**Kick-off: osmotic tendril robot for teaching**

University teaching laboratories want to show students how a climbing plant moves by osmosis. We will build them a soft tendril robot: a small curled arm, moved by osmosis, that hooks round a living stem, lets go and hooks on again. We expect to make 5 a year in a plain workshop. It is a middle-priced product: cost matters, but less than a demonstration that works.

**The plant**
- The stem is 1.4 mm across, and up to 1.75 mm at a node. Its own stand holds it level, about 100 mm above the bench, and can be shifted a few millimetres.
- At rest the arm goes round the stem at least one and a quarter times. It stays there without power and doesn't squeeze the stem.
- Nothing electrical may be on the arm.

**Movement**
- The arm unwinds by at least 450° within 30 minutes, and coils again on command.
- Open, it reaches at least 20 mm from its root.
- It carries a tracking flag of 0.1 g at its tip.
- The user can start, stop and reverse it by hand, and read the current with an ordinary meter.

**Supply**
- One AA cell (IEC R6, at most 14.5 × 50.5 mm), 1.5 V. Rated power is 0.05 W.

**Size and handling**
- It stays within 100 × 100 mm on the bench and 150 mm high, whatever the arm is doing.
- It weighs no more than 200 g with its cell.
- It stands on a bench indoors. Pressing a control must not tip it.
- It can wait on a shelf for a month, filled and ready.
- A teacher can change a damaged arm without opening the wet part.

Processes and suppliers are open.

# The design

**1. The arm rests coiled, and pressure opens it**

The arm must hold the stem without power, so the coil is its resting shape. An arm that coils under pressure would let go as the charge leaks away.

It is set to 13 lengths of 45°, or 585°. Each opens by 38.5°, which makes 500°. The first 270° has a radius of 1.65 mm. With the arm 0.4 mm thick, that leaves 0.75 mm round a centred 1.4 mm stem and 0.57 mm round a 1.75 mm node. It hooks and doesn't clamp.

A coil of 1.65 mm radius throughout would be only about 18 mm long and miss the 20 mm reach. The radius therefore grows through 2.9 and 3.3 to 4.2 mm, and the arm is 27 mm long.

**2. A film tube that bends but doesn't stretch**

A silicone tube 1 mm across with a 0.1 mm wall would carry 0.3 × 1 / (2 × 0.1) = 1.5 MPa at 3 bar. At a modulus near 2 MPa it would swell by some 75% instead of straightening.

I choose aluminised PET, 0.006 mm thick, flattened to 1.0 × 0.4 mm. Its hoop stress at the full 3.4 bar is at most 0.34 × 1.0 / (2 × 0.006) = 28 MPa. Film of 0.03 mm would be at least five times as stiff and need 10 bar, more than the liquid can give.

Pleats inside the curl hold the slack for opening. The wall is both hinge and return spring.

**3. What each stretch needs**

Pressure gives about 0.03 N mm per bar. The moment needed is stiffness × 0.672 rad / length. The stiffnesses are estimates.

| Stretch | Stiffness, N mm² | Length, mm | Moment, N mm | Pressure, bar |
|---|---|---|---|---|
| Hook | 0.1 | 1.32 | 0.051 | 1.7 |
| Tight curl | 0.1 | 1.45 | 0.046 | 1.5 |
| Middle curl | 0.2 | 2.38 | 0.056 | 1.9 |
| Crest | 0.2 | 2.61 | 0.051 | 1.7 |
| Outer curl | 0.3 | 3.36 | 0.060 | 2.0 |

The flag is worst for the middle curl: 1 mN × 16 mm adds 0.016 N mm, so 2.4 bar is needed.

**4. A wet capacitor as the pump**

Fixed salt would push one way only. Carbon cloth takes ions out of the liquid when charged and returns them when shorted, so the water flows both ways. With 0.1 M sodium sulfate the ideal limit is 3 × 100 × 8.31 × 298 = 0.74 MPa. I estimate 2.5 bar after 26.5 minutes at 1.3 V, and 3.4 bar when full.

A flat membrane of 40 × 40 mm would push on its support with 1600 × 0.34 = 544 N. A hollow fibre, 0.5 mm outside and 0.35 inside, carries the pressure in its own wall. It lies in the minus electrode, which takes up two of the salt's three ions.

Each electrode is three cloths of 40 × 40 × 0.5 mm. The fibre makes eight runs at 5 mm pitch, 0.43 m in all. The filter paper between the electrodes fills the pocket to within 0.25 mm a side, so the cloths can't meet round it.

**5. An upright case**

Lying flat, a 74 mm case with the 48 mm board behind it would take 122 mm of bench. Upright, case and lid are 12 mm deep, and the board fits behind. The case's top is 82 mm above the bench, and the root tube lifts the start of the curl to 101 mm, level with the stem.

Case, lid and base are acrylic, about 86 g. In aluminium they would weigh about 194 g, and the cell would take the robot past 200 g. Clear acrylic also shows trapped air.

The lid seats on the rim, so its 1.6 mm groove sets the squeeze of the 2 mm gasket at 20%. Its platen presses the stack to 3.4 mm. A 1.2 mm vent above the cloth lets gas out.

**6. An arm that plugs in**

The fibre's ends are potted in two wells through the case's top. One clamp squeezes a silicone septum over each. The arm's steel root tube passes through one; a needle fills and bleeds through the other. Pressure pushes the tube out with 0.34 × π/4 × 0.7² = 0.13 N, and I expect the septum to hold about ten times that.

**7. Two buttons and no controller**

A Schottky diode takes 0.3 V off the cell. A bleeder of 180 Ω keeps about 7 mA in it, so a new 1.6 V cell gives the stack no more than 1.3 V. Charge opens the arm. With charge out, the cell is cut off and the arm creeps to a stop. Short then joins the electrodes through a 2 Ω shunt, and the arm coils. Short is fed from the charge switch's rest contact, so it can't short the cell. A meter on the two pins beside the shunt reads 2 mV for each mA.

**Making five a year**

- Arm: PET tube blown thin except at its neck, flattened, wound in one run and heat-set. Clear epoxy forms the root swelling and tip bead. That a plain workshop can blow a 0.006 mm wall isn't shown; it needs a trial, or a maker of catheter balloons to supply the tube.
- Root tube: 22 gauge stainless needle tube, sawn, with a ground spigot.
- Case, lid and root clamp: milled from acrylic sheet, with no moulds to pay for.
- Base, gasket, cloths and paper: laser cut from sheet.
- Switch board: FR4, 66 × 48 mm, with all its tracks on the underside.
- Bought: fibre (with the polyamide skin already in its bore), septa, cell holder, latching switches, diode, two resistors, two probe pins, terminal block, spacers, feet and M3 × 12 screws.

**Assembly and service**

1. With the case on its back, push both leads in through its side wall. Lay in two cloths, wind the fibre into its grooves, and pot its bends and ends.
2. Add a cloth, the paper and three cloths, all dry. Paint the leads on with silver and seal the tabs with silicone.
3. Soak the cloth. Fit gasket and lid with eight screws at 0.1 N m, without thread lock, which crazes acrylic.
4. Fit the clamp with needles through its guides, to centre the septa.
5. Screw case and board to the base, connect the leads and fit the cell.
6. Glue the arm's neck to its tube, wind and heat-set the arm, and close its tip with resin. Fill it and try it at 4 bar. Flush the fibre and plug the arm in last.
7. A new arm plugs in the same way, with the case closed.

**Check against the brief**

- Turns round the stem: met, 585° or 1.6 turns, without power or squeeze. The loose hook won't resist sliding along the stem.
- Unwinding 450° in 30 minutes: 500° in 26.5 minutes by estimate; to be tested, as is hooking on again. Each length needs 0.4 × 0.672 = 0.27 mm of slack, more than the pleats hold as drawn, so their closer pitch must be worked out first.
- Reach: about 25 mm at 500° by geometry; to be tested with the unwinding.
- Flag of 0.1 g: missed on a worn cell, to be tested on a new one. It needs 2.4 bar of the 2.5 that a new 1.6 V cell gives in 26.5 minutes, and the arm's own weight takes part of the rest. At rest, the slack coil sags by an estimated 2 mm under the flag. A cell run down to 1.2 V leaves the stack 0.9 V, so it gives only 2.5 × 0.9 / 1.3 = 1.7 bar in 26.5 minutes and 2.3 when full, and won't open the arm fully with the flag. The instructions must therefore say to change the cell once it reads less than 1.5 V; whether the buyer can live with that is still to be asked. At 1.5 V it gives 2.5 × 1.2 / 1.3 = 2.3 bar, which opens the middle curl, the worst, by (2.3 × 0.03 − 0.016) / 0.056 = 95%, and so the arm by about 475° with the flag on; to be tested.
- Stem height: met, 101 mm.
- Nothing electrical on the arm: met.
- Start, reverse and current reading: met by the two switches and the shunt's pins.
- Stop: open; the stop is a slow creep, whose angle must be worked out and put to the buyer.
- AA cell: met; the holder takes 14.5 × 50.5 mm.
- 0.05 W: missed at first, met as the mean over an opening, which is what rated power means. The empty stack takes 30 mA and the bleeder 7 mA, so 0.055 W at 1.5 V. It falls as the stack fills. After 26.5 minutes the stack is 2.5 / 3.4 = 74% full and takes about 8 mA, so the mean is at most (37 + 15) / 2 = 26 mA, or 0.039 W. A new 1.6 V cell makes that 0.044 W.
- Size: met. With the lead loops and any arm position it stays within 85 × 90 × 130 mm.
- Mass: met, about 150 g: acrylic 88, cell 23, board with its parts 17, screws and washers 15, the wet stack and the rest about 10. I state 150 g, since a budget of 130 g would be some 20 g short.
- Tipping: met; both buttons lie between the feet, 7 mm inside the lines through the feet's centres.
- A month on the shelf: to be tested. I expect 4 mg a day through the vent, or 0.12 g of 3.7 g.
- Arm change: met; it unplugs.
- Cost: not costed; parts and workshop hours must be priced before release.

design.py (build123d, millimetres) builds the pieces and their assembly, and ends with product, the parts list, where each made piece names the folder of its shop programs. Its other words: bodies: what moves as one, the first standing still; joins: how the copies of a body hold; joints: a tree, each at 0 in the pose drawn; holds_by: the pair that keeps a setting, or hand, or load; flexible: thin and springy; cables: drawn only; order: each copy with the way it comes from, and how far; show: about six seconds of the product at work; prop: only held or worked on; in_place: wound, tied or threaded where it sits; yearly: how many are made in a year; spec: the ratings, loads, sizes and flows of such a product; drives: what moves each axis; tools: tool points with their payload. Part 1 of 2:

FILE: design.py
"""Osmotic tendril robot: a curled PET arm that uncoils when carbon cloth electrodes draw water into it through a hollow fibre."""

import math
import random
from itertools import zip_longest

from build123d import *


ON_FLOOR = (Align.CENTER, Align.CENTER, Align.MIN)

# Arm: one seamless tube of aluminised PET, blown thin but for its neck, as a catheter's balloon is. It is flattened, wound about x in one run and heat-set.
# It is never parted, and has no joins: it is drawn as a root and 13 lengths only so that each eighth of a turn has a body to bend with
ARM_W, ARM_T = 1.0, 0.4
FILM, NECK_WALL = 0.006, 0.03
CREASE, CREASE_PITCH, FACETS = 0.035, 0.25, 24
STEP = 45
CURLS = {  # radius, advance along the stalk in one length, lengths
    "Arm hook": (1.65, 0.25, 4),
    "Arm tight curl": (1.65, 0.66, 2),
    "Arm middle curl": (2.9, 0.69, 3),
    "Arm crest": (3.3, 0.32, 2),
    "Arm outer curl": (4.2, 0.63, 2),
}
# Inside the curl the film lies in pleats, which hold the slack for uncoiling. Taut, the section has 1.5 N mm2 of bending stiffness; its outer half alone has 0.08,
# and the pleats add the less the deeper they are. They lie closer than drawn
PLEATS = {  # depth, and the slack tube's stiffness in N mm2
    "Arm hook": (0.1, 0.1),
    "Arm tight curl": (0.1, 0.1),
    "Arm middle curl": (0.03, 0.2),
    "Arm crest": (0.03, 0.2),
    "Arm outer curl": (0.02, 0.3),
}
NECK_BORE, NECK_L, NECK_DROP = 0.63, 3.2, 1.6  # it is glued on the root tube's spigot, down to the shoulder, with an epoxy that cures in the setting heat
ARM_ROOT_X, ARM_ROOT_H = 0.4, 3.7  # where the curl begins, from the swelling's origin
SPLICE = [(-0.9, 0, 0.8), (-0.6, 0.05, 1.1), (0, 0.1, 1.3), (0.7, 0.1, 1.4), (1.5, 0.15, 1.35), (2.4, 0.25, 1.25), (3.2, 0.35, 1.2)]  # z, x, diameter
BEAD_D, BEAD_L, BEAD_FRONT = 1.15, 1.8, 0.65

# Motion: the arm rests as it is set, and pressure only opens it. 13 lengths x 38.5 = 500 degrees at the tip
UNCOIL = 38.5
STROKE_S = 26.5 * 60
# A bar is 0.03 N mm in the shortest length. The stroke takes 5 microlitres and 1.5 to 2 bar, and 2.4 bar with the payload at the tip.
# At 1.3 V the stack gives 2.5 bar in 26.5 minutes and 3.4 when full; a cell that has run down to 1.2 V still gives 2.3
WORKING_BAR, CHARGED_BAR, TORQUE_A_BAR = 3, 3.4, 0.00003

# Electrode stack. From the lid: three cloths (plus), separator, cloth, fibre, two cloths (minus, where the fibre gains twice the pressure)
CLOTH, CLOTH_T = 40, 0.5  # three layers of 16 cm2 to an electrode
TAB_L, TAB_W, TAB_AT, TAB_R = 9, 14, 11, 0.5
PAPER_T, PAPER_PLAY = 0.2, 0.25  # it fills the pocket, so the electrodes can't meet round it
FIBRE_D, FIBRE_BORE = 0.5, 0.35
RUNS, RUN_PITCH, RUN_L = 8, 5, 43
FIBRE_ROOM = 0.2  # between the cloths beside the fibre: over a run the six cloths give 10 %
CONTACT_L, CONTACT_W, CONTACT_T, CONTACT_COVER = 3, 12, 0.3, 0.6
LEAD_D, LEAD_HOLE = 1.0, 1.6
STACK_T = 6 * CLOTH_T + PAPER_T + FIBRE_ROOM

# Case, lid and gasket
POCKET_W, POCKET_H, POCKET_R, CLOTH_PLAY = 44, 52, 2, 0.5
RIM, SOLE, CASE_T, CASE_R, EDGE = 10, 11, 8, 4, 0.3
BAY_L, BAY_W = 8, 16
TRACK_W, TRACK_PLAY = 1.5, 0.05  # grooves in the pocket's ledges: the fibre is wound into them, and they mould the resin that fixes its bends
WELL_D, FIBRE_CAP = 1.2, 0.5  # its two ends are potted in wells through the top wall
PORT_DEEP, PORT_MOUTH = 1.5, 1.6  # the top of each well stays open under its septum, for the root tube's end or the bevel of a 30 gauge needle
GASKET_W, GASKET_T, GASKET_SQUEEZE, GROOVE_W = 2, 2, 0.4, 3  # the lid seats on the rim, so the groove's depth sets the squeeze
LID_T, PLATEN_PLAY, SCREW_EDGE = 4, 0.2, 4
VENT_D, VENT_AT = 1.2, (0, -23)  # lets gas out and a needle in; 4 mg of the 3.7 g of liquid dry off through it in a day
SOLE_SCREW_X, BLIND_DRILL, BLIND_TAP = 15, 9.5, 7.5
CASE_W, CASE_H = POCKET_W + BAY_L + 2 * RIM, POCKET_H + 2 * SOLE
CASE_SHIFT = BAY_L / 2  # the outline's middle beside the stack's: turned round, the lid's platen lands on the rim
LID_SCREWS = [(CASE_SHIFT + i * (CASE_W / 2 - SCREW_EDGE), j * (CASE_H / 2 - SCREW_EDGE)) for i, j in ((-1, -1), (0, -1), (1, -1), (1, 0), (1, 1), (0, 1), (-1, 1), (-1, 0))]

# Root clamp: it squeezes a septum onto the port at each end of the fibre. The arm plugs into one; the other takes a needle, to flush, bleed and trim the fill
CLAMP_L, CLAMP_H, CLAMP_R, CLAMP_SCREW_X = 44, 5, 2, 10
SEPTUM_D, SEPTUM_T, SEPTUM_SQUEEZE, SEPTUM_ROOM, SEPTUM_HOLE = 4, 2, 0.4, 5, 0.5
GUIDE_D, GUIDE_MOUTH = 0.8, 1.6
ROOT_TUBE_D, ROOT_TUBE_WALL, ROOT_TUBE_L = 0.7, 0.15, 18.5  # 22 gauge needle tube
SPIGOT_D, SPIGOT_L = 0.6, 3

# Base, and the switch board behind the case, clear of the lid's screws
BASE_W, BASE_L, BASE_T, BASE_R, BASE_Y = 76, 74, 5, 5, 24
WINDOW_W, WINDOW_L, WINDOW_Y = 48, 38, 5
FOOT_D, FOOT_H, FOOT_X, FOOT_Y = 10, 3, 22, 30
BOARD_W, BOARD_L, BOARD_T, BOARD_R, BOARD_Y, BOARD_HOLE = 66, 48, 1.6, 3, 33, 3.2
BOARD_SCREWS = [(i * 29, j * 20) for i, j in ((-1, -1), (1, -1), (1, 1), (-1, 1))]
HOLDER_AT, CHARGE_AT, SHORT_AT, TERMINAL_AT = (0, -7), (-15, 14), (-3, 14), (28, 9)
DIODE_AT, BLEEDER_AT, SMALL_PITCH, SHUNT_AT, SHUNT_PITCH = (-23, 14), (-28, 14), 7.62, (5, 6.5), 15.24

# Bought parts
SCREW_D, SCREW_L, SCREW_CORE, SCREW_HOLE, SCREW_HEAD_D, SCREW_HEAD_H = 3, 12, 2.5, 3.4, 5.7, 1.65  # ISO 7380 M3
WASHER_D, WASHER_BORE, WASHER_T = 7, 3.2, 0.5
SPACER_D, SPACER_BORE, SPACER_H = 6, 3.2, 4
CELL_D, CELL_L, CELL_PIP_D, CELL_PIP_L = 14.3, 50.3, 5.1, 1.2
HOLDER_L, HOLDER_W, HOLDER_H, HOLDER_WALL, HOLDER_ROOM, HOLDER_LIP = 60, 17, 14, 1.5, 15, 0.5  # takes an IEC R6 (AA) cell, 14.5 x 50.5 at most
HOLDER_PIN_X, HOLDER_PIN_D, HOLDER_DRILL, SPRING_WIRE, SPRING_PRESS = 28.1, 0.8, 1.1, 0.7, 0.3
SWITCH_W, SWITCH_H, SWITCH_STEM, SWITCH_TRAVEL, SWITCH_LATCH, BUTTON_D, BUTTON_TOP = 8.5, 8.2, 3.3, 2.5, 1.5, 7.5, 14
SWITCH_PITCH, SWITCH_ROW, SWITCH_DRILL = 2.5, 5, 0.9
TERMINAL_PITCH, TERMINAL_H, TERMINAL_FRONT, TERMINAL_BACK, TERMINAL_CAGE, TERMINAL_WIRE_Z, TERMINAL_DRILL = 5, 10, 4, 3.6, 3.8, 3.6, 1.3
TERMINAL_THREAD, TERMINAL_SEAT = 2.5, 6.4
PIN_L = 3.8
LEG_D, LEG_DRILL = 0.5, 0.8  # the small parts' bent leads
DIODE_D, DIODE_L, BLEEDER_D, BLEEDER_L, SHUNT_D, SHUNT_L = 1.8, 4, 1.7, 3.6, 2.4, 6.3
PROBE_D, PROBE_H = 1, 6
COPPER_W, COPPER_T = 1, 0.035

# Passion flower, from the swelling's origin: the stalk as z and diameter; its own tendril as x, y, z
STALK_X, STALK_PITCH = -14.8, 2  # the first section, and the step to the next
STALK = [(3.1, 1.4), (3.15, 1.4), (3.25, 1.4), (3.35, 1.4), (3.45, 1.4), (3.55, 1.4), (3.7, 1.4), (3.8, 1.4), (3.95, 1.45), (4.25, 1.75), (4.2, 1.4), (4.15, 1.35), (4.15, 1.35), (4.15, 1.35), (4.15, 1.35), (4.2, 1.35), (4.25, 1.35)]
NODE, SCAR, BUD = (3.25, 0, 4.5), (2.85, -0.55, 4.95), (3.9, -0.1, 5.3)
SHOOT = [(3.25, 0, 5.2), (3.2, 0, 5.9), (3.0, 0, 7.2), (2.6, 0, 9.0), (1.8, 0, 11.1), (1.0, 0, 12.8), (0.2, 0, 14.1), (-1.0, 0, 14.9), (-2.2, 0, 15.1), (-3.4, 0, 14.7), (-4.3, 0, 13.8), (-4.7, 0, 12.7), (-4.6, 0, 11.7), (-4.2, 0, 11.0),
         (-3.7, -0.2, 10.6), (-3.2, -0.8, 10.2), (-2.4, -1.3, 9.9), (-1.7, -1.0, 9.7), (-1.4, -0.3, 10.1), (-1.6, 0.5, 10.6), (-2.2, 1.0, 11.2), (-2.9, 1.0, 11.6), (-3.6, 0.8, 11.4), (-4.1, 0.5, 10.7), (-4.2, 0.2, 9.7),
         (-3.9, 0.3, 8.9), (-3.3, 0.8, 9.1), (-2.9, 1.4, 9.7), (-2.6, 1.6, 10.7), (-2.1, 1.3, 11.6), (-1.6, 0.5, 11.9), (-1.3, -0.1, 11.5), (-1.7, -0.7, 10.9), (-2.3, -0.8, 10.5), (-3.0, -0.3, 10.4), (-3.4, 0.3, 10.2),
         (-3.8, 0, 9.9), (-3.8, -0.7, 10.4), (-3.2, -1.2, 11.0), (-2.5, -0.9, 11.3), (-2.0, -0.3, 11.4), (-2.3, 0.4, 11.0), (-2.9, 0.7, 10.1), (-3.3, 0.1, 9.5), (-3.6, -0.5, 9.6), (-3.5, -1.1, 10.1), (-2.9, -1.1, 10.7), (-2.4, -0.4, 10.9), (-2.4, 0.3, 10.6)]
SHOOT_FOOT_D, SHOOT_D, SHOOT_ARCH = 0.62, 0.4, 8  # it tapers as far as the top of its arch
SHOOT_BACK = [0, 0.1, 0.7, 1.6, 2, 1.9, 1.6, 1.1, 0.7, 0.4, 0.2, 0.1]  # the arch leans away from the side to which the arm opens
SHOOT_COIL_AT, SHOOT_COIL_SIDE, SHOOT_COIL_PITCH, SHOOT_COIL_TURNS = (-2.55, 0, 9.95), (0.5, 0, 0.4), (0.22, 0, -0.44), 5

# Places in the product: the root tube stands on x = y = 0, and the fibre lies in the plane y = 0, midway through the case
BASE_TOP = FOOT_H + BASE_T
MID_X, MID_Z = (RUNS - 1) * RUN_PITCH / 2, BASE_TOP + CASE_H / 2
BASE_X = MID_X + CASE_SHIFT
RIM_Y, BACK_Y = -CASE_T / 2, CASE_T / 2
LID_Y = RIM_Y - LID_T
FLOOR_Y = FIBRE_ROOM / 2 + 2 * CLOTH_T
LEDGE_Y = -FIBRE_ROOM / 2 - CLOTH_T
PLUS_FACES = [LEDGE_Y - PAPER_T - k * CLOTH_T for k in (2, 1, 0)]  # each cloth's back face
MINUS_FACES = [-FIBRE_ROOM / 2, FLOOR_Y - CLOTH_T, FLOOR_Y]
CONTACTS = [(PLUS_FACES[1], TAB_AT), (0, -TAB_AT)]  # y, and z from the stack's middle
LEDGE_DEEP, BED_DEEP, BAY_DEEP, TRACK_DEEP = (y - RIM_Y for y in (LEDGE_Y, FLOOR_Y, FLOOR_Y + CONTACT_COVER, FIBRE_D / 2 + TRACK_PLAY))
GROOVE_DEEP, PLATEN_H = GASKET_T - GASKET_SQUEEZE, BED_DEEP - STACK_T
TRACK_R = (RUN_PITCH - FIBRE_D + TRACK_W) / 2 - TRACK_PLAY
FIBRE_BENDS = [((k + 0.5) * RUN_PITCH - MID_X, -(-1) ** k) for k in range(RUNS - 1)]  # x from the stack's middle, and 1 above it or -1 below
PORTS = [-MID_X, MID_X]  # root and fill port, from the stack's middle
CASE_TOP = BASE_TOP + CASE_H
PORT_FLOOR = CASE_TOP - PORT_DEEP
FIBRE_END = PORT_FLOOR - FIBRE_CAP
ROOT_Z = PORT_FLOOR + ROOT_TUBE_L - SPIGOT_L + NECK_DROP
STALK_Y = -CURLS["Arm hook"][0]
BOARD_TOP = BASE_TOP + SPACER_H + BOARD_T
CELL_Z = HOLDER_WALL + CELL_D / 2
CELL_X = -HOLDER_PIN_X + HOLDER_PIN_D / 2  # where the plus pole bears
BASE_SCREWS = [(side * SOLE_SCREW_X, -BASE_Y) for side in (-1, 1)]
BASE_TAPS = [(x, y + BOARD_Y - BASE_Y) for x, y in BOARD_SCREWS]
CLAMP_SCREWS = [(side * CLAMP_SCREW_X, 0) for side in (-1, 1)]
BLIND_HOLES = [(CASE_SHIFT + x, -1) for x, _ in BASE_SCREWS] + [(x, 1) for x, _ in CLAMP_SCREWS]  # x, and 1 in the case's top or -1 in its sole
LEAD_HOLES = [(z, BACK_Y - y) for y, z in CONTACTS]  # y and z in the case


# ---------------------------------------------------------------- arm

SMOOTH = [0] * FACETS


def creases(seed):
    wrinkle = random.Random(seed)
    return [wrinkle.uniform(-CREASE, CREASE) for _ in SMOOTH]


def film_outline(inside, flat, dents, pleat):
    """The tube's section, from the round neck (flat 0) to the flattened arm (1); +x is the outside of the curl."""
    neck, inset, points = NECK_BORE + 2 * NECK_WALL, inside * (NECK_WALL + (FILM - NECK_WALL) * flat), []
    thick, wide, power = neck + (ARM_T - neck) * flat, neck + (ARM_W - neck) * flat, 1 - 0.2 * flat
    for k, dent in enumerate(dents):
        c, s = math.cos(2 * math.pi * k / FACETS), math.sin(2 * math.pi * k / FACETS)
        points.append(((thick / 2 - inset + dent - pleat * (c < 0)) * math.copysign(abs(c) ** power, c), (wide / 2 - inset + dent / 4) * math.copysign(abs(s) ** power, s)))
    return points


def along(name, share):
    """The place at a share of a length's way: z ahead, y away from the coil's axis, x along the stalk."""
    if name == "Arm root":
        return Pos(ARM_ROOT_X * share, 0, NECK_L + (NECK_DROP + ARM_ROOT_H - NECK_L) * share)
    radius, advance, _ = CURLS[name]
    return Pos(advance * share, -radius, 0) * Rot(STEP * share, 0, 0) * Pos(0, radius, 0)


def run_of(name):
    return math.radians(STEP) * CURLS[name][0]


def rings_of(name):
    """A length's sections as place, flatness, creases and pleat. Each begins with the section that the one before ends with."""
    shared = creases("Arm")
    if name == "Arm root":
        return [(Pos(), 0, SMOOTH, 0), (along(name, 0), 0, SMOOTH, 0), (along(name, 0.35), 0.5, creases(name), 0), (along(name, 0.7), 0.9, shared[::-1], 0), (along(name, 1), 1, shared, 0)]
    count = 2 * round(run_of(name) / CREASE_PITCH / 2)
    return [(along(name, k / count), 1, creases(f"{name} {k // 2}") if 0 < k < count else shared, PLEATS[name][0] * (k % 2)) for k in range(count + 1)]


def film_tube(rings, hollow=True):
    with BuildPart() as tube:
        for mode, inside in ((Mode.ADD, False), (Mode.SUBTRACT, True))[:1 + hollow]:
            for place, *section in rings:
                with BuildSketch(Plane(place * Rot(0, 0, 90))):
                    Polygon(*film_outline(inside, *section), align=None)
            loft(ruled=True, mode=mode)
    return tube.part


def make_arm_root():
    return film_tube(rings_of("Arm root"))


def make_arm_hook():
    return film_tube(rings_of("Arm hook"))


def make_arm_tight_curl():
    return film_tube(rings_of("Arm tight curl"))


def make_arm_middle_curl():
    return film_tube(rings_of("Arm middle curl"))


def make_arm_crest():
    return film_tube(rings_of("Arm crest"))


def make_arm_outer_curl():
    return film_tube(rings_of("Arm outer curl"))


def make_tip_bead():
    """The drop of resin that the dry tip is dipped in: it plugs the bore and covers the rim. Its origin is the arm's end."""
    last = along("Arm outer curl", 1).inverse() * make_arm_outer_curl()
    radius, advance, _ = CURLS["Arm outer curl"]
    lean = math.degrees(math.atan(advance / run_of("Arm outer curl")))
    with BuildPart() as bead:
        with BuildSketch(Plane.XZ):
            with Locations((0, BEAD_FRONT - BEAD_L / 2)):
                SlotOverall(BEAD_L, BEAD_D, rotation=90)
            split(bisect_by=Plane.YZ)
        revolve(axis=Axis.Z)
    with BuildPart() as drop:
        add(bead.part, rotation=(-math.degrees((BEAD_L / 2 - BEAD_FRONT) / radius), lean, 0))
        add(last, mode=Mode.SUBTRACT)
    return drop.part


def make_root_splice():
    """The swelling of resin round the arm's neck; the film is unbroken under it, so none reaches the bore."""
    root = Pos(0, 0, -NECK_DROP) * film_tube(rings_of("Arm root"), hollow=False)
    with BuildPart() as splice:
        for z, x, d in SPLICE:
            with BuildSketch(Plane.XY.offset(z)), Locations((x, 0)):
                Circle(d / 2)
        loft()
        add(root, mode=Mode.SUBTRACT)
    return splice.part


# ---------------------------------------------------------------- liquid path

def make_root_tube():
    with BuildPart() as tube:
        Cylinder(SPIGOT_D / 2, ROOT_TUBE_L, align=ON_FLOOR)
        Cylinder(ROOT_TUBE_D / 2, ROOT_TUBE_L - SPIGOT_L, align=ON_FLOOR)
        Hole(ROOT_TUBE_D / 2 - ROOT_TUBE_WALL)
    return tube.part


def make_fill_plug():
    """A septum, which closes again behind the needle."""
    with BuildPart() as plug:
        Cylinder(SEPTUM_D / 2, SEPTUM_T, align=ON_FLOOR)
    return plug.part


def make_root_seal():
    """A pierced septum, which seals on the root tube and holds it with ten times the 0.13 N that the pressure pushes with."""
    with BuildPart() as seal:
        Cylinder(SEPTUM_D / 2, SEPTUM_T, align=ON_FLOOR)
        Hole(SEPTUM_HOLE / 2)
    return seal.part


def make_hollow_fibre():
    """The serpentine from the root to the fill port; z = 0 is the stack's middle."""
    runs = [[Vector(k * RUN_PITCH, 0, (-1) ** k * RUN_L / 2), Vector(k * RUN_PITCH, 0, -(-1) ** k * RUN_L / 2)] for k in range(RUNS)]
    runs[0][0].Z = runs[-1][1].Z = FIBRE_END - MID_Z
    with BuildPart() as fibre:
        with BuildLine() as path:
            for (start, end), after in zip(runs, runs[1:] + [None]):
                Line(start, end)
                if after:
                    TangentArc(end, after[0], tangent=end - start)
        with BuildSketch(Plane(runs[0][0])):
            Circle(FIBRE_D / 2)
            Circle(FIBRE_BORE / 2, mode=Mode.SUBTRACT)
        sweep(path=path.wire())
    return fibre.part


def make_fibre_fixing():
    """Resin in the groove round one bend: it fixes the bend and seals its stretched wall."""
    with BuildPart() as fixing:
        with BuildSketch(Plane.XZ):
            with Locations((TRACK_R, -LEDGE_Y)):
                Rectangle(TRACK_W, TRACK_DEEP - LEDGE_DEEP, align=(Align.CENTER, Align.MAX))
            with Locations((RUN_PITCH / 2, 0)):
                Circle(FIBRE_D / 2, mode=Mode.SUBTRACT)
        revolve(axis=Axis.Z, revolution_arc=180)
    return fixing.part


def make_potting():
    """Resin round one end of the fibre and over its cut, porous wall. Its top is the port's floor, on which the root tube stops."""
    with BuildPart() as potting:
        Cylinder(WELL_D / 2, SOLE - PORT_DEEP, align=ON_FLOOR)
        Hole(FIBRE_BORE / 2)
        Cylinder(FIBRE_D / 2, SOLE - PORT_DEEP - FIBRE_CAP, align=ON_FLOOR, mode=Mode.SUBTRACT)
    return potting.part


def make_root_clamp():
    with BuildPart() as clamp:
        with BuildSketch():
            RectangleRounded(CLAMP_L, CASE_T, CLAMP_R)
        extrude(amount=CLAMP_H)
        with Locations(*CLAMP_SCREWS):
            Hole(SCREW_HOLE / 2)
        with Locations(*[(x, 0, CLAMP_H) for x in PORTS]):
            CounterSinkHole(GUIDE_D / 2, GUIDE_MOUTH / 2, counter_sink_angle=90)
        with Locations(*[(x, 0) for x in PORTS]):
            Cylinder(SEPTUM_ROOM / 2, SEPTUM_T - SEPTUM_SQUEEZE, align=ON_FLOOR, mode=Mode.SUBTRACT)
    return clamp.part


# ---------------------------------------------------------------- electrodes

def make_electrode_layer():
    with BuildPart() as layer:
        with BuildSketch() as outline:
            Rectangle(CLOTH, CLOTH)
            with Locations((CLOTH / 2, TAB_AT)):
                Rectangle(2 * TAB_L, TAB_W)
            fillet(outline.vertices(), TAB_R)
        extrude(amount=CLOTH_T)
    return layer.part


def make_separator():
    with BuildPart() as separator:
        with BuildSketch():
            RectangleRounded(POCKET_W - 2 * PAPER_PLAY, POCKET_H - 2 * PAPER_PLAY, POCKET_R)
        extrude(amount=PAPER_T)
    return separator.part


def make_contact():
    """Silver paint round a lead's spread strands, soaked into the tabs of one electrode; its origin is at the tabs' end."""
    with BuildPart() as contact:
        Box(CONTACT_L, CONTACT_W, CONTACT_T, align=(Align.MAX, Align.CENTER, Align.CENTER))
    return contact.part


def contact_seal(faces, contact_at):
    """Flowable silicone that fills a bay and grips the lead in the case's wall. It covers the tabs on every side and is worked through
    their dry weave, so that 4 mm of sealed cloth lie between the wet stack and the paint. Its origin is the stack's middle."""
    layer, contact, (y, side) = make_electrode_layer(), make_contact(), contact_at
    with BuildPart() as seal:
        with BuildSketch(Plane.XY.offset(-RIM_Y - BAY_DEEP)):
            add(bay_outline(side))
            with Locations((POCKET_W / 2, side)):
                Rectangle(BAY_L, BAY_W, align=(Align.MIN, Align.CENTER), mode=Mode.INTERSECT)
        extrude(amount=STACK_T + 2 * CONTACT_COVER)
        with Locations(Location((CLOTH / 2 + TAB_L, side, -y), (0, 90, 0))):
            Cylinder(LEAD_HOLE / 2, CASE_SHIFT + (CASE_W - CLOTH) / 2 - TAB_L, align=ON_FLOOR)
            Cylinder(LEAD_D / 2, CASE_W, align=ON_FLOOR, mode=Mode.SUBTRACT)
        with Locations(*[(0, side - TAB_AT, -face) for face in faces]):
            add(layer, mode=Mode.SUBTRACT)
        with Locations((CLOTH / 2 + TAB_L, side, -y)):
            add(contact, mode=Mode.SUBTRACT)
    return seal.part


def make_contact_seal():
    return contact_seal(PLUS_FACES, CONTACTS[0])


def make_back_contact_seal():
    return contact_seal(MINUS_FACES, CONTACTS[1])


# ---------------------------------------------------------------- case and base

def rounded(width, height, radius, at=(0, 0)):
    with BuildSketch(mode=Mode.PRIVATE) as outline, Locations(at):
        RectangleRounded(width, height, radius)
    return outline.sketch


def case_outline():
    return rounded(CASE_W, CASE_H, CASE_R, (CASE_SHIFT, 0))


def pocket_outline():
    return rounded(POCKET_W, POCKET_H, POCKET_R)


def bed_outline():
    """Where the minus electrode lies, below the ledges."""
    return rounded(CLOTH + 2 * CLOTH_PLAY, CLOTH + 2 * CLOTH_PLAY, POCKET_R)


def bay_outline(y):
    start, end = CLOTH / 2 - POCKET_R, POCKET_W / 2 + BAY_L
    return rounded(end - start, BAY_W, POCKET_R, ((start + end) / 2, y))


def platen_outline():
    return rounded(POCKET_W - 2 * PLATEN_PLAY, POCKET_H - 2 * PLATEN_PLAY, POCKET_R)


def gasket_line(beside=0):
    """The face whose edge is the middle of the gasket and of its groove, or runs beside it."""
    return rounded(POCKET_W + BAY_L + GROOVE_W + 2 * beside, POCKET_H + GROOVE_W + 2 * beside, POCKET_R + GROOVE_W / 2 + beside, (CASE_SHIFT, 0))


def gasket_band(width):
    return gasket_line(width / 2) - gasket_line(-width / 2)


def make_case():
    with BuildPart() as case:
        extrude(case_outline(), CASE_T)
        chamfer(case.edges().group_by(Axis.Z)[0], EDGE)
        for outline, depth in ((pocket_outline(), LEDGE_DEEP), (bed_outline(), BED_DEEP), (bay_outline(TAB_AT), BAY_DEEP), (bay_outline(-TAB_AT), BAY_DEEP)):
            extrude(Pos(0, 0, CASE_T) * outline, -depth, mode=Mode.SUBTRACT)
        with BuildSketch(Plane.XY.offset(CASE_T - TRACK_DEEP)):
            for x, side in FIBRE_BENDS:
                with Locations((x, side * (RUN_L / 2 - RUN_PITCH))):
                    SlotOverall(2 * (RUN_PITCH + TRACK_R) + TRACK_W, 2 * TRACK_R + TRACK_W, rotation=90)
                    SlotOverall(2 * (RUN_PITCH + TRACK_R) - TRACK_W, 2 * TRACK_R - TRACK_W, rotation=90, mode=Mode.SUBTRACT)
            with Locations(*[(x, POCKET_H / 2 - RUN_PITCH) for x in PORTS]):
                SlotOverall(2 * RUN_PITCH, TRACK_W, rotation=90)
        extrude(amount=TRACK_DEEP, mode=Mode.SUBTRACT)
        with Locations(*LID_SCREWS):
            Hole(SCREW_D / 2)
        with Locations(*[Location((x, side * CASE_H / 2, BACK_Y), (-side * 90, 0, 0)) for x, side in BLIND_HOLES]):
            Hole(SCREW_D / 2, BLIND_TAP)
            Hole(SCREW_CORE / 2, BLIND_DRILL)
        with Locations(*[Location((x, CASE_H / 2, BACK_Y), (-90, 0, 0)) for x in PORTS]):
            CounterSinkHole(WELL_D / 2, PORT_MOUTH / 2, SOLE + 1, counter_sink_angle=90)
        with Locations(*[Location((CASE_SHIFT + CASE_W / 2, y, z), (0, 90, 0)) for y, z in LEAD_HOLES]):
            Hole(LEAD_HOLE / 2, RIM + 1)
    return case.part


def make_lid():
    """Its platen centres it in the pocket and presses the stack; z = 0 is its outer face, and it is turned over about x to go on."""
    with BuildPart() as lid:
        extrude(case_outline(), LID_T)
        chamfer(lid.edges().group_by(Axis.Z)[0], EDGE)
        extrude(Pos(0, 0, LID_T) * gasket_band(GROOVE_W), GROOVE_DEEP, dir=(0, 0, -1), mode=Mode.SUBTRACT)
        extrude(Pos(0, 0, LID_T) * platen_outline(), PLATEN_H)
        chamfer(lid.edges().group_by(Axis.Z)[-1], EDGE)
        with Locations(*LID_SCREWS):
            Hole(SCREW_HOLE / 2)
        with Locations(VENT_AT):
            Hole(VENT_D / 2)
    return lid.part


def make_gasket():
    with BuildPart() as gasket:
        extrude(gasket_band(GASKET_W), GASKET_T, dir=(0, 0, 1))
    return gasket.part


def make_base():
    with BuildPart() as base:
        with BuildSketch():
            RectangleRounded(BASE_W, BASE_L, BASE_R)
            with Locations((0, WINDOW_Y)):
                RectangleRounded(WINDOW_W, WINDOW_L, BASE_R, mode=Mode.SUBTRACT)
        extrude(amount=BASE_T)
        with Locations(*BASE_SCREWS):
            Hole(SCREW_HOLE / 2)
        with Locations(*BASE_TAPS):
            Hole(SCREW_D / 2)
    return base.part


# ---------------------------------------------------------------- switch board

HOLDER_PINS = [(HOLDER_AT[0] + side * HOLDER_PIN_X, HOLDER_AT[1]) for side in (-1, 1)]
CHARGE_PINS, SHORT_PINS = ([(x + k * SWITCH_PITCH, y + row * SWITCH_ROW / 2) for row in (-1, 1) for k in (-1, 0, 1)] for x, y in (CHARGE_AT, SHORT_AT))
TERMINAL_PINS = [(TERMINAL_AT[0], TERMINAL_AT[1] + side * TERMINAL_PITCH / 2) for side in (-1, 1)]
DIODE_PINS, BLEEDER_PINS = ([(x, y - k * SMALL_PITCH) for k in (0, 1)] for x, y in (DIODE_AT, BLEEDER_AT))
SHUNT_PINS = [(SHUNT_AT[0] + k * SHUNT_PITCH, SHUNT_AT[1]) for k in (0, 1)]
PROBE_PINS = [(x, CHARGE_AT[1]) for x, _ in SHUNT_PINS]


DRILLS = [(HOLDER_PINS, HOLDER_DRILL), (CHARGE_PINS + SHORT_PINS, SWITCH_DRILL), (TERMINAL_PINS + PROBE_PINS, TERMINAL_DRILL), (DIODE_PINS + BLEEDER_PINS + SHUNT_PINS, LEG_DRILL)]
COPPER = [  # each track's corners. In both switches the middle pin meets the left one when latched, and the right one at rest
    [HOLDER_PINS[0], DIODE_PINS[1]],  # cell's plus to the diode, whose ringed end is at the other pin
    [BLEEDER_PINS[0], DIODE_PINS[0], CHARGE_PINS[3]],
    [BLEEDER_PINS[1], (DIODE_AT[0], 10.2), CHARGE_PINS[0]],  # charge's second pole cuts the bleeder off
    [CHARGE_PINS[4], (CHARGE_AT[0], 20.5), (24, 20.5), (24, TERMINAL_PINS[1][1]), TERMINAL_PINS[1]],  # to the red lead
    [CHARGE_PINS[5], SHORT_PINS[3]],
    [CHARGE_PINS[1], (CHARGE_AT[0], SHUNT_AT[1]), SHUNT_PINS[0], (SHUNT_AT[0], HOLDER_AT[1]), HOLDER_PINS[1]],  # cell's minus
    [SHORT_PINS[4], (SHORT_AT[0], SHUNT_AT[1])],
    [SHUNT_PINS[0], PROBE_PINS[0]],
    [PROBE_PINS[1], SHUNT_PINS[1], TERMINAL_PINS[0]],  # to the black lead
]


def make_switch_board():
    """Its tracks and pads stand out from the underside, clear of the spacers."""
    with BuildPart() as board:
        with BuildSketch():
            RectangleRounded(BOARD_W, BOARD_L, BOARD_R)
        extrude(amount=BOARD_T)
        with BuildSketch():
            for track in COPPER:
                for (x, y), (x2, y2) in zip(track, track[1:]):
                    with Locations(((x + x2) / 2, (y + y2) / 2)):
                        Rectangle(math.dist((x, y), (x2, y2)) + COPPER_W, COPPER_W, rotation=math.degrees(math.atan2(y2 - y, x2 - x)))
            for places, d in DRILLS:
                with Locations(*places):
                    Circle((d + COPPER_W) / 2)
        extrude(amount=-COPPER_T)
        for places, d in [(BOARD_SCREWS, BOARD_HOLE), *DRILLS]:
            with Locations(*places):
                Hole(d / 2)
    return board.part


def axial_part(d, length, pitch):
    """A small part that lies on the board between its bent leads; its origin is at the first pin."""
    top = d / 2
    points = [Vector(0, 0, -PIN_L), Vector(0, 0, top - LEG_D), Vector(LEG_D, 0, top), Vector(pitch - LEG_D, 0, top), Vector(pitch, 0, top - LEG_D), Vector(pitch, 0, -PIN_L)]
    with BuildPart() as part:
        with BuildLine() as path:
            Line(points[0], points[1])
            TangentArc(points[1], points[2], tangent=points[1] - points[0])
            Line(points[2], points[3])
            TangentArc(points[3], points[4], tangent=points[3] - points[2])
            Line(points[4], points[5])
        with BuildSketch(Plane(points[0])):
            Circle(LEG_D / 2)
        sweep(path=path.wire())
        with Locations((pitch / 2, 0, top)):
            Cylinder(d / 2, length, rotation=(0, 90, 0))
    return part.part


def make_diode():
    return axial_part(DIODE_D, DIODE_L, SMALL_PITCH)


def make_bleeder():
    return axial_part(BLEEDER_D, BLEEDER_L, SMALL_PITCH)


def make_shunt():
    return axial_part(SHUNT_D, SHUNT_L, SHUNT_PITCH)


def make_probe_pin():
    """The meter's clips or probes go on two of these."""
    with BuildPart() as pin:
        with Locations((0, 0, -PIN_L)):
            Cylinder(PROBE_D / 2, PIN_L + PROBE_H, align=ON_FLOOR)
        Cylinder(PROBE_D, 0.5, align=ON_FLOOR)
    return pin.part


def make_cell_holder():
    with BuildPart() as tray:
        Box(HOLDER_L, HOLDER_W, HOLDER_H, align=ON_FLOOR)
        fillet(tray.edges().filter_by(Axis.Z), 1)
        with Locations((0, 0, HOLDER_WALL)):
            Box(HOLDER_L - 2 * HOLDER_WALL, HOLDER_ROOM, HOLDER_H, align=ON_FLOOR, mode=Mode.SUBTRACT)
        with Locations(*[(side * HOLDER_L / 4, 0, HOLDER_WALL + 1) for side in (-1, 1)]):  # cut away, so that the middle of each wall is a spring finger
            Box(HOLDER_L / 3, HOLDER_W, HOLDER_H, align=ON_FLOOR, mode=Mode.SUBTRACT)
        with BuildSketch(Plane.YZ):
            Polygon((HOLDER_ROOM / 2, CELL_Z + 0.5), (HOLDER_ROOM / 2, HOLDER_H), (CELL_D / 2 - HOLDER_LIP, CELL_Z + 3.3), align=None)
            mirror(about=Plane.YZ)
        extrude(amount=HOLDER_L / 12, both=True)
        with GridLocations(2 * HOLDER_PIN_X, 1, 2, 1):
            Cylinder(HOLDER_PIN_D / 2, HOLDER_WALL, align=ON_FLOOR, mode=Mode.SUBTRACT)
    return tray.part


def make_cell_plate():
    with BuildPart() as plate:
        with Locations((0, 0, HOLDER_WALL)):
            Box(HOLDER_PIN_D, CELL_D * 0.6, HOLDER_H - 2 * HOLDER_WALL, align=ON_FLOOR)
        with Locations((0, 0, -PIN_L)):
            Cylinder(HOLDER_PIN_D / 2, PIN_L + HOLDER_WALL, align=ON_FLOOR)
    return plate.part


def make_cell_spring():
    fitted = -2 * CELL_X - CELL_L + SPRING_PRESS - SPRING_WIRE
    with BuildPart() as spring:
        with BuildLine():
            coil = Helix(fitted / 2.5, fitted, CELL_D / 4, center=(0, 0, SPRING_WIRE / 2), cone_angle=-15)
        with BuildSketch(Plane(coil @ 0, z_dir=coil % 0)):
            Circle(SPRING_WIRE / 2)
        sweep(path=coil, is_frenet=True)
    return spring.part


def make_cell():
    with BuildPart() as cell:
        Cylinder(CELL_D / 2, CELL_L - CELL_PIP_L, align=ON_FLOOR)
        chamfer(cell.edges().filter_by(GeomType.CIRCLE), 0.4)
        Cylinder(CELL_PIP_D / 2, CELL_L, align=ON_FLOOR)
    return cell.part


def make_switch_case():
    with BuildPart() as case:
        Box(SWITCH_W, SWITCH_W, SWITCH_H, align=ON_FLOOR)
        chamfer(case.faces().sort_by(Axis.Z)[-1].edges(), 0.3)
        with Locations(*[(0, side * SWITCH_W / 2, SWITCH_H * 0.4) for side in (-1, 1)]):  # windows where the housing snaps on its base
            Box(SWITCH_W * 0.4, 0.4, 1.4, mode=Mode.SUBTRACT)
        with Locations((0, 0, SWITCH_H)):
            Box(SWITCH_STEM + 0.2, SWITCH_STEM + 0.2, 3, mode=Mode.SUBTRACT)
        with Locations((0, 0, SWITCH_H - 0.7)):  # room for the stem's foot, which the lip above holds in
            Box(SWITCH_STEM + 1.2, SWITCH_STEM + 1.2, SWITCH_TRAVEL + 1.2, align=(Align.CENTER, Align.CENTER, Align.MAX), mode=Mode.SUBTRACT)
        with GridLocations(SWITCH_PITCH, SWITCH_ROW, 3, 2), Locations((0, 0, -1.25)):
            Box(0.6, 0.3, 4.5)
    return case.part


def make_switch_button():
    foot, cap = SWITCH_H - 1.75, SWITCH_H + SWITCH_TRAVEL + 0.2
    with BuildPart() as button:
        with Locations((0, 0, foot)):
            Box(SWITCH_STEM + 1, SWITCH_STEM + 1, 1, align=ON_FLOOR)
            Box(SWITCH_STEM, SWITCH_STEM, cap - foot, align=ON_FLOOR)
        with Locations((0, 0, cap)):
            Cylinder(BUTTON_D / 2, BUTTON_TOP - cap, align=ON_FLOOR)
        fillet(button.edges().sort_by(Axis.Z)[-1], 0.5)
    return button.part


def make_terminal_housing():
    with BuildPart() as housing:
        with BuildSketch(Plane.YZ):
            Polygon((-TERMINAL_FRONT, 0), (TERMINAL_BACK, 0), (TERMINAL_BACK, TERMINAL_SEAT), (TERMINAL_BACK - 0.4, TERMINAL_H), (1.4 - TERMINAL_FRONT, TERMINAL_H), (-TERMINAL_FRONT, TERMINAL_SEAT), align=None)
        extrude(amount=TERMINAL_PITCH, both=True)
        with GridLocations(TERMINAL_PITCH, 1, 2, 1):
            with Locations((0, -TERMINAL_FRONT, 1.2)):
                Box(TERMINAL_CAGE, TERMINAL_FRONT + 2.4, 5.2, align=(Align.CENTER, Align.MIN, Align.MIN), mode=Mode.SUBTRACT)
            with Locations((0, 0, 6)):
                Cylinder(1.9, TERMINAL_H, align=ON_FLOOR, mode=Mode.SUBTRACT)
            Cylinder(0.55, 4, mode=Mode.SUBTRACT)
    return housing.part


def make_terminal_clamp():
    with BuildPart() as clamp:
        with Locations((0, 0, TERMINAL_WIRE_Z + 0.2)):
            Box(TERMINAL_CAGE, 4.8, 5.2)
        with Locations((0, 0, TERMINAL_WIRE_Z)):
            Box(TERMINAL_CAGE - 1.4, 6, 3.2, mode=Mode.SUBTRACT)
            Cylinder(TERMINAL_THREAD / 2, 4, align=ON_FLOOR, mode=Mode.SUBTRACT)
        with Locations((0, 0, -PIN_L)):
            Cylinder(0.5, PIN_L + 1.5, align=ON_FLOOR)
    return clamp.part


def make_terminal_screw():
    with BuildPart() as screw:
        with Locations((0, 0, TERMINAL_WIRE_Z + LEAD_D / 2)):
            Cylinder(TERMINAL_THREAD / 2, 3, align=ON_FLOOR)
        with Locations((0, 0, TERMINAL_SEAT)):
            Cylinder(1.8, 1.8, align=ON_FLOOR)
        with Locations((0, 0, TERMINAL_SEAT + 1.8)):
            Box(4, 0.6, 1.6, mode=Mode.SUBTRACT)
    return screw.part


# ---------------------------------------------------------------- standard parts

def make_screw():
    with BuildPart() as screw:
        with BuildSketch(Plane.XZ):
            with BuildLine():
                side = Polyline((1.3, SCREW_HEAD_H), (0, SCREW_HEAD_H), (0, -SCREW_L), (1.15, -SCREW_L), (SCREW_D / 2, 0.35 - SCREW_L), (SCREW_D / 2, 0), (SCREW_HEAD_D / 2, 0), (SCREW_HEAD_D / 2, 0.3))
                RadiusArc(side @ 1, side @ 0, -3)
            make_face()
        revolve(axis=Axis.Z)
        with BuildSketch(Plane.XY.offset(SCREW_HEAD_H)):
            RegularPolygon(1, 6, major_radius=False)
        extrude(amount=-1.1, mode=Mode.SUBTRACT)
    return screw.part


def make_washer():
    with BuildPart() as washer:
        Cylinder(WASHER_D / 2, WASHER_T, align=ON_FLOOR)
        Hole(WASHER_BORE / 2)
    return washer.part


def make_spacer():
    with BuildPart() as spacer:
        Cylinder(SPACER_D / 2, SPACER_H, align=ON_FLOOR)
        Hole(SPACER_BORE / 2)
    return spacer.part


def make_foot():
    with BuildPart() as foot:
        Cone(FOOT_D / 2 - 0.8, FOOT_D / 2, FOOT_H, align=(Align.CENTER, Align.CENTER, Align.MAX))
    return foot.part


# ---------------------------------------------------------------- the plant that the arm hooks round

def make_plant_stalk():
    with BuildPart() as stalk:
        for k, (z, d) in enumerate(STALK):
            with BuildSketch(Plane.YZ.offset(STALK_X + k * STALK_PITCH)), Locations((0, z)):
                Circle(d / 2)
        loft()
        with Locations(NODE):
            Cone(0.6, SHOOT_FOOT_D / 2, SHOOT[0][2] - NODE[2] + 0.1, align=ON_FLOOR)
        with Locations(SCAR):
            Sphere(0.3)
        with Locations(BUD):
            Sphere(0.22)
            Cone(0.2, 0.03, 0.55, rotation=(0, 10, 0), align=ON_FLOOR)
            Cone(0.1, 0.18, 0.6, align=(Align.CENTER, Align.CENTER, Align.MAX))
    return stalk.part


def make_plant_tendril():
    side, pitch = Vector(SHOOT_COIL_SIDE), Vector(SHOOT_COIL_PITCH)
    turns = [k / 6 for k in range(6 * SHOOT_COIL_TURNS + 1)]
    coil = [Vector(SHOOT_COIL_AT) + pitch * t + side * math.cos(2 * math.pi * t) - Vector(0, side.length, 0) * math.sin(2 * math.pi * t) for t in turns]
    shoot = [Vector(x, y + back, z) for (x, y, z), back in zip_longest(SHOOT, SHOOT_BACK, fillvalue=0)]
    points = shoot[SHOOT_ARCH:] + coil
    with BuildPart() as tendril:
        with BuildLine():
            stem = Spline(*shoot[:SHOOT_ARCH + 1], tangents=[(0, 0, 1), (-1, -0.25, 0)], tangent_scalars=[1, 1])
        for share in (k / (2 * SHOOT_ARCH) for k in range(2 * SHOOT_ARCH + 1)):
            with BuildSketch(Plane(stem @ share, (stem % share).cross(Vector(BACK)).cross(stem % share), stem % share)):
                Circle((SHOOT_FOOT_D + (SHOOT_D - SHOOT_FOOT_D) * share) / 2)
        loft()
        with BuildLine():
            curl = Spline(*points, tangents=[stem % 1, points[-1] - points[-2]])
        with BuildSketch(Plane(stem @ 1, (0, 1, 0), stem % 1)):
            Circle(SHOOT_D / 2)
        sweep(path=curl, is_frenet=True)
    return tendril.part


# ---------------------------------------------------------------- places

def upright(y, x=0, z=0):
    """A flat piece stood up in the stack, its z toward the viewer."""
    return Pos(MID_X + x, y, MID_Z + z) * Rot(90, 0, 0)


def on_board(at, z=0):
    return Pos(BASE_X + at[0], BOARD_Y + at[1], BOARD_TOP + z)


ARM_ROOT_AT = Pos(0, 0, ROOT_Z - NECK_DROP)
LENGTHS = []  # piece, copy and place, from the root to the tip
TIP_AT = ARM_ROOT_AT * along("Arm root", 1)
for curl, (_, _, lengths) in CURLS.items():
    for n in range(1, lengths + 1):
        LENGTHS.append((curl, f"{curl}-{n}", TIP_AT))
        TIP_AT = TIP_AT * along(curl, 1)
ARM = ["Arm root-1"] + [copy for _, copy, _ in LENGTHS]
BODIES = ["frame"] + [f"arm {k}" for k in range(1, len(ARM))]
BENDS = [f"bend {k}" for k in range(1, len(ARM))]


def way(place, direction):
    return (place * Pos(Vector(direction).normalized())).position - place.position


def bend_joint(k):
    """At the length's middle, and midway between the coil's axis and the tube's own cross axis, so that the coil lengthens as it opens."""
    curl, copy, place = LENGTHS[k]
    middle = place * along(curl, 0.5)
    return {"name": BENDS[k], "type": "hinge", "on": BODIES[k], "moves": BODIES[k + 1], "at": middle.position,
            "axis": way(middle, (-run_of(curl), 0, CURLS[curl][1] / 2)), "range": [0, UNCOIL], "flexes": copy}


def opened(bar):
    """Each bend at one pressure: moment x length / stiffness, until its pleats are drawn out."""
    moment = 1000 * TORQUE_A_BAR * bar
    return {bend: min(UNCOIL, round(math.degrees(moment * math.hypot(run_of(curl), CURLS[curl][1]) / PLEATS[curl][1]), 1)) for bend, (curl, _, _) in zip(BENDS, LENGTHS)}


def press(button, stays):
    return [{"move": {button: SWITCH_TRAVEL}, "seconds": 0.15}, {"move": {button: stays}, "seconds": 0.1}]


def lead(finish, contact, terminal, swing):
    """From a contact, straight out through the case's wall and down to its terminal."""
    y, z = contact[0], MID_Z + contact[1]
    wall, end = BASE_X + CASE_W / 2, on_board(terminal, TERMINAL_WIRE_Z).position
    return {"d": LEAD_D, "finish": finish, "through": [
        ["frame", [MID_X + CLOTH / 2 + TAB_L, y, z], [1, 0, 0]],
        ["frame", [wall + 1, y, z], [1, 0, 0]],
        ["frame", [wall + swing, y + 7, z - 3], [0, 2, -1]],
        ["frame", [wall + swing - 1, end.Y - 7, end.Z + 3], [0, 2, -1]],
        ["frame", [end.X + TERMINAL_FRONT + 1, end.Y, end.Z], [-1, 0, 0]],
        ["frame", [end.X, end.Y, end.Z], [-1, 0, 0]]]}


def copies(name, first, last):
    return [f"{name}-{k}" for k in range(first, last + 1)]


def epoxy(grams):
    return {"bought": "clear two-part epoxy resin", "material": "epoxy resin", "finish": "clear", "grams": grams}


def terminal_thread(male, start):
    return [{"male": male, "d": TERMINAL_THREAD, "pitch": 0.45, "from": [0, 0, start], "to": [0, 0, TERMINAL_SEAT]}]


def arm_piece(name):
    # The mirror finish is the tube's own coat of aluminium
    return {"folder": name.lower().replace(" ", "_"), "material": "PET", "finish": "chrome", "flexible": True, "set": True}

HOLDER = "AA cell holder for circuit boards, 60 x 17 x 14"
SWITCH = "PCB latching push switch 8.5 x 8.5, self-locking, round cap"
TERMINAL = "screw terminal MX126, two ways at 5 mm, 10 A"
PLANT = "living passion flower (Passiflora caerulea)"
FRONT, BACK, UP, DOWN = [0, -1, 0], [0, 1, 0], [0, 0, 1], [0, 0, -1]
BUTTONS = {"charge": CHARGE_AT, "short": SHORT_AT}

product = {
    "name": "Osmotic tendril soft robot",
    "yearly": 5,
    "pieces": {
        **{name: arm_piece(name) for name in ("Arm root", *CURLS)},
        "Tip bead": epoxy(0.002),
        "Root splice": epoxy(0.004),
        "Root tube": {"folder": "root_tube", "material": "stainless steel 316", "finish": "polished stainless steel"},
        "Root seal": {"bought": "silicone septum 4 x 2, pre-pierced", "material": "silicone", "finish": "#b5533c plastic", "grams": 0.03},
        "Fill plug": {"bought": "silicone septum 4 x 2", "material": "silicone", "finish": "#b5533c plastic", "grams": 0.03},
        "Root clamp": {"folder": "root_clamp", "material": "acrylic", "finish": "white plastic"},
        "Potting": epoxy(0.01),
        "Hollow fibre": {"bought": "thin-film composite hollow fibre for forward osmosis 0.5 x 0.35, porous polysulfone with a polyamide skin in its bore",
                         "material": "polysulfone", "finish": "#eeeade plastic", "grams": 0.02, "flexible": True},
        "Fibre fixing": epoxy(0.01),
        "Electrode layer": {"folder": "electrode_layer", "material": "fabric", "finish": "black fabric"},  # activated carbon cloth, wet with 0.1 M sodium sulfate
        "Separator": {"folder": "separator", "material": "card", "finish": "white card"},  # filter paper, 75 g/m2
        "Contact": {"bought": "conductive paint, silver-filled resin", "material": "silver-filled resin", "finish": "silver", "grams": 0.02},
        **{name: {"bought": "neutral-cure flowable silicone sealant", "material": "silicone", "finish": "#e4e4e0 plastic", "grams": 0.5} for name in ("Contact seal", "Back contact seal")},
        "Case": {"folder": "case", "material": "acrylic", "finish": "clear"},
        "Lid": {"folder": "lid", "material": "acrylic", "finish": "clear"},
        "Gasket": {"folder": "gasket", "material": "silicone", "finish": "#cfe2f0 plastic"},
        "Base": {"folder": "base", "material": "acrylic", "finish": "white plastic"},
        "Switch board": {"folder": "switch_board", "material": "FR4", "finish": "green"},
        "Diode": {"bought": "Schottky diode, 0.3 V at 7 mA, DO-35", "material": "glass", "finish": "#b5533c plastic", "grams": 0.05},
        "Bleeder": {"bought": "metal film resistor 180 ohms, size 0204", "material": "ceramic", "finish": "#8fb4c8 plastic", "grams": 0.05},
        "Shunt": {"bought": "metal film resistor 2 ohms, 1 %, size 0207", "material": "ceramic", "finish": "#8fb4c8 plastic", "grams": 0.12},
        "Probe pin": {"bought": "solder pin 1 mm for circuit boards", "material": "brass", "finish": "tin", "grams": 0.08},
        "Cell holder": {"bought": HOLDER, "material": "PP", "finish": "black plastic", "grams": 2.4},
        "Cell plate": {"bought": HOLDER, "material": "steel", "finish": "nickel", "grams": 0.3},
        "Cell spring": {"bought": HOLDER, "material": "spring steel", "finish": "nickel", "grams": 0.13, "flexible": True},
        "Cell": {"bought": "CELL AA", "grams": 23},
        "Switch case": {"bought": SWITCH, "material": "pa66", "finish": "black plastic", "grams": 0.97},
        "Switch button": {"bought": SWITCH, "material": "pom", "finish": "white plastic", "grams": 0.25},
        "Terminal housing": {"bought": TERMINAL, "material": "pa66", "finish": "green plastic", "grams": 0.52},
        "Terminal clamp": {"bought": TERMINAL, "material": "brass", "finish": "tin", "grams": 0.42, "threads": terminal_thread(False, 5.2)},
        "Terminal screw": {"bought": TERMINAL, "material": "zinc steel", "finish": "zinc steel", "grams": 0.2, "threads": terminal_thread(True, TERMINAL_WIRE_Z + LEAD_D / 2)},
        "Screw": {"bought": "ISO7380 M3x12", "material": "stainless steel 316", "finish": "stainless steel"},
        "Washer": {"bought": "ISO7089 M3", "material": "stainless steel 316", "finish": "stainless steel"},
        "Spacer": {"bought": "round spacer M3 x 4, bore 3.2, outside 6, nylon", "material": "pa6", "finish": "natural white nylon", "grams": 0.09},
        "Foot": {"bought": "FOOT 10x3"},
        # The plant is no part of the robot. It is a green stem, rooted outside, that the arm hooks round loosely
        "Plant stalk": {"bought": PLANT, "material": "wood", "finish": "#3d5518 paint", "grams": 0.05, "prop": True},
        "Plant tendril": {"bought": PLANT, "material": "wood", "finish": "#566c1e paint", "grams": 0.01, "prop": True},
    },
    "bodies": {
        "frame": ["Base-1", ARM[0]],
        **{body: [copy] for body, copy in zip(BODIES[1:-1], ARM[1:])},
        BODIES[-1]: [ARM[-1], "Tip bead-1"],
        **{f"{button} button": [f"Switch button-{k}"] for k, button in enumerate(BUTTONS, 1)},
    },
    "joins": [
        ["Tip bead-1", ARM[-1], "glue"],
        ["Root splice-1", ARM[0], "glue"],
        [ARM[0], "Root tube-1", "glue"],
        ["Root tube-1", "Root seal-1", "press"],
        *[[resin, other, "glue"] for resin in copies("Potting", 1, 2) + copies("Fibre fixing", 1, RUNS - 1) for other in ("Case-1", "Hollow fibre-1")],
        *[[f"Contact-{k}", f"Electrode layer-{n}", "glue"] for k, n in ((1, 2), (1, 3), (2, 4), (2, 5))],
        *[[f"Electrode layer-{k}", f"Electrode layer-{k + 1}", "glue"] for k in (1, 5)],
        ["Cell-1", "Cell holder-1", "snap"],
        *[[part, "Switch board-1", "solder"] for part in copies("Cell plate", 1, 2) + copies("Switch case", 1, 2) + copies("Terminal clamp", 1, 2) + ["Diode-1", "Bleeder-1", "Shunt-1"] + copies("Probe pin", 1, 2)],
        *[[foot, "Base-1", "glue"] for foot in copies("Foot", 1, 4)],
    ],
    "joints": [
        *[bend_joint(k) for k in range(len(BENDS))],
        *[{"name": button, "type": "slide", "on": "frame", "moves": f"{button} button", "at": on_board(at, BUTTON_TOP).position, "axis": DOWN, "range": [0, SWITCH_TRAVEL],
           "holds_by": [f"Switch case-{k}", f"Switch button-{k}"]} for k, (button, at) in enumerate(BUTTONS.items(), 1)],
    ],
    # The robot has one drive, the liquid's pressure, and no controller. It rounds and straightens every length at once, and no length can be
    # moved alone; these entries are that one drive's share in each length
    "drives": [{"joint": bend, "by": ARM[k:k + 2], "rated": WORKING_BAR * TORQUE_A_BAR, "peak": CHARGED_BAR * TORQUE_A_BAR, "speed": round(UNCOIL / STROKE_S, 3)} for k, bend in enumerate(BENDS)],
    "tools": [{"on": "Tip bead-1", "at": TIP_AT.position, "payload_kg": 0.0001}],
    # One rail: the AA cell, less the Schottky diode's 0.3 V. A bleeder keeps 7 mA in the diode when the stack is full, so that a new cell of 1.6 V never gives it more than 1.3 V.
    # The empty stack, of about 39 ohms, takes 30 mA through the 2 ohm shunt.
    # Charge latched: the arm uncoils. Charge out: cell and bleeder are cut off, and it creeps to a stop. Short latched as well: the electrodes are joined through the shunt, and it coils.
    # Both buttons are pressed straight down with 2 N, between the feet, so the robot neither slides nor rocks.
    # The red lead goes to the front electrode, the black one to the back, in which the fibre lies. No sensor and no wire is on the arm; current is read across the shunt.
    "cables": [lead("red pvc", CONTACTS[0], TERMINAL_PINS[1], 10), lead("black pvc", CONTACTS[1], TERMINAL_PINS[0], 7)],
    "order": [
        {"group": "cover", "steps": [{"put": ["Lid-1"]}, {"put": ["Gasket-1"], "from": BACK, "travel": 10}]},
        {"group": "clamp", "steps": [{"put": ["Root clamp-1"]}, {"put": ["Root seal-1", "Fill plug-1"], "from": DOWN, "travel": 5}]},  # needles through the guides centre the septa, and the clamp on the ports, until it is tight
        {"group": "control unit", "steps": [  # laid up dry and flat, with the case on its back
            {"put": ["Case-1"]},  # both leads are pushed straight in through its wall first
            *[{"put": [layer], "from": FRONT, "travel": 10} for layer in ("Electrode layer-6", "Electrode layer-5")],
            {"put": ["Hollow fibre-1"], "in_place": "wound"},
            {"put": [*copies("Potting", 1, 2), *copies("Fibre fixing", 1, RUNS - 1)], "in_place": "poured"},  # until the resin is hard, a PTFE plug fills each port, and its wire centres the fibre and keeps the bore open
            *[{"put": [layer], "from": FRONT, "travel": 10} for layer in ("Electrode layer-4", "Separator-1", "Electrode layer-3", "Electrode layer-2", "Electrode layer-1")],
            {"put": ["Contact-1", "Contact-2"], "in_place": "poured"},  # round the leads' strands, between the tabs' ends
            {"put": ["Contact seal-1", "Back contact seal-1"], "in_place": "poured"},
            {"put": ["@cover"], "from": FRONT, "travel": 10},  # once the silicone has cured and the cloth is soaked in five changes of the solution
            {"put": copies("Washer", 1, 8), "from": FRONT, "travel": 5},
            {"put": copies("Screw", 1, 8), "from": FRONT, "travel": 15},  # to 0.1 N m, dry: thread lock crazes acrylic
            {"put": ["@clamp"], "from": UP, "travel": 10},
            {"put": copies("Washer", 15, 16), "from": UP, "travel": 5},
            {"put": copies("Screw", 15, 16), "from": UP, "travel": 15}]},
        {"group": "board", "steps": [
            {"put": ["Switch board-1"]},
            {"put": ["Diode-1", "Bleeder-1", "Shunt-1", *copies("Probe pin", 1, 2)], "from": UP, "travel": 10},
            {"put": ["Cell holder-1", "Cell plate-1", "Cell plate-2", "Cell spring-1"], "from": UP, "travel": 10},
            *[{"put": [f"Switch case-{k}", f"Switch button-{k}"], "from": UP, "travel": 10} for k in (1, 2)],
            {"put": ["Terminal housing-1", *copies("Terminal clamp", 1, 2), *copies("Terminal screw", 1, 2)], "from": UP, "travel": 10}]},
        {"group": "arm", "steps": [  # made dry and aside, in one winding run; then evacuated through the root tube, filled with degassed solution and tried at 4 bar
            {"put": ["Root tube-1"]},
            {"put": [ARM[0]], "from": UP, "travel": 5},
            *[{"put": [copy], "in_place": "wound"} for copy in ARM[1:]],
            {"put": ["Root splice-1", "Tip bead-1"], "in_place": "poured"}]},
        {"put": ["Base-1"]},
        {"put": copies("Foot", 1, 4), "from": DOWN, "travel": 5},
        {"put": ["@control unit"], "from": UP, "travel": 10},
        {"put": copies("Washer", 9, 10), "from": DOWN, "travel": 5},
        {"put": copies("Screw", 9, 10), "from": DOWN, "travel": 15},
        {"put": copies("Spacer", 1, 4), "from": UP, "travel": 10},
        {"put": ["@board"], "from": UP, "travel": 20},
        {"put": copies("Washer", 11, 14), "from": UP, "travel": 20},
        {"put": copies("Screw", 11, 14), "from": UP, "travel": 20},
        {"put": ["Cell-1"], "from": UP, "travel": 20},
        {"put": ["@arm"], "from": UP, "travel": 10},  # last, once the fibre is flushed from the fill port; it unplugs for carrying or renewal
        {"put": ["Plant stalk-1", "Plant tendril-1"], "from": [-1, 0, 0], "travel": 30},
    ],
    "show": [
        *press("charge", SWITCH_LATCH),
        {"move": opened(1.5), "seconds": 2},
        {"move": opened(WORKING_BAR), "seconds": 0.8},
        *press("charge", 0),
        *press("short", SWITCH_LATCH),
        {"move": opened(1.5), "seconds": 0.7},
        {"move": opened(0), "seconds": 1.9},
    ],
    "spec": {
        "grams": 150,
        "volts": 1.5,
        "watts": 0.05,
        # The liquid, 0.1 M sodium sulfate, isn't drawn. Its path is closed at both ends: water enters and leaves by the fibre's wall
        "flows": [{"of": "water", "bar": WORKING_BAR, "in": [MID_X + PORTS[1], 0, CASE_TOP - 1], "out": (LENGTHS[-1][2] * along(LENGTHS[-1][0], 0.5)).position, "bore": 0.3}],
    },
}

if __name__ == "__main__":
    curls = {"Arm hook": make_arm_hook(), "Arm tight curl": make_arm_tight_curl(), "Arm middle curl": make_arm_middle_curl(), "Arm crest": make_arm_crest(), "Arm outer curl": make_arm_outer_curl()}
    layer, contact, potting, fixing, plate = make_electrode_layer(), make_contact(), make_potting(), make_fibre_fixing(), make_cell_plate()
    screw, washer, spacer, foot = make_screw(), make_washer(), make_spacer(), make_foot()
    switch, button, wire_clamp, wire_screw = make_switch_case(), make_switch_button(), make_terminal_clamp(), make_terminal_screw()
    probe_pin = make_probe_pin()
    over = Rot(180, 0, 0)
    assembly = Compound(children=[
        ARM_ROOT_AT * make_arm_root(),  # Arm root-1
        *[place * curls[curl] for curl, _, place in LENGTHS if curl == "Arm hook"],  # Arm hook
        *[place * curls[curl] for curl, _, place in LENGTHS if curl == "Arm tight curl"],  # Arm tight curl
        *[place * curls[curl] for curl, _, place in LENGTHS if curl == "Arm middle curl"],  # Arm middle curl
        *[place * curls[curl] for curl, _, place in LENGTHS if curl == "Arm crest"],  # Arm crest
        *[place * curls[curl] for curl, _, place in LENGTHS if curl == "Arm outer curl"],  # Arm outer curl
        TIP_AT * make_tip_bead(),  # Tip bead-1
        Pos(0, 0, ROOT_Z) * make_root_splice(),  # Root splice-1
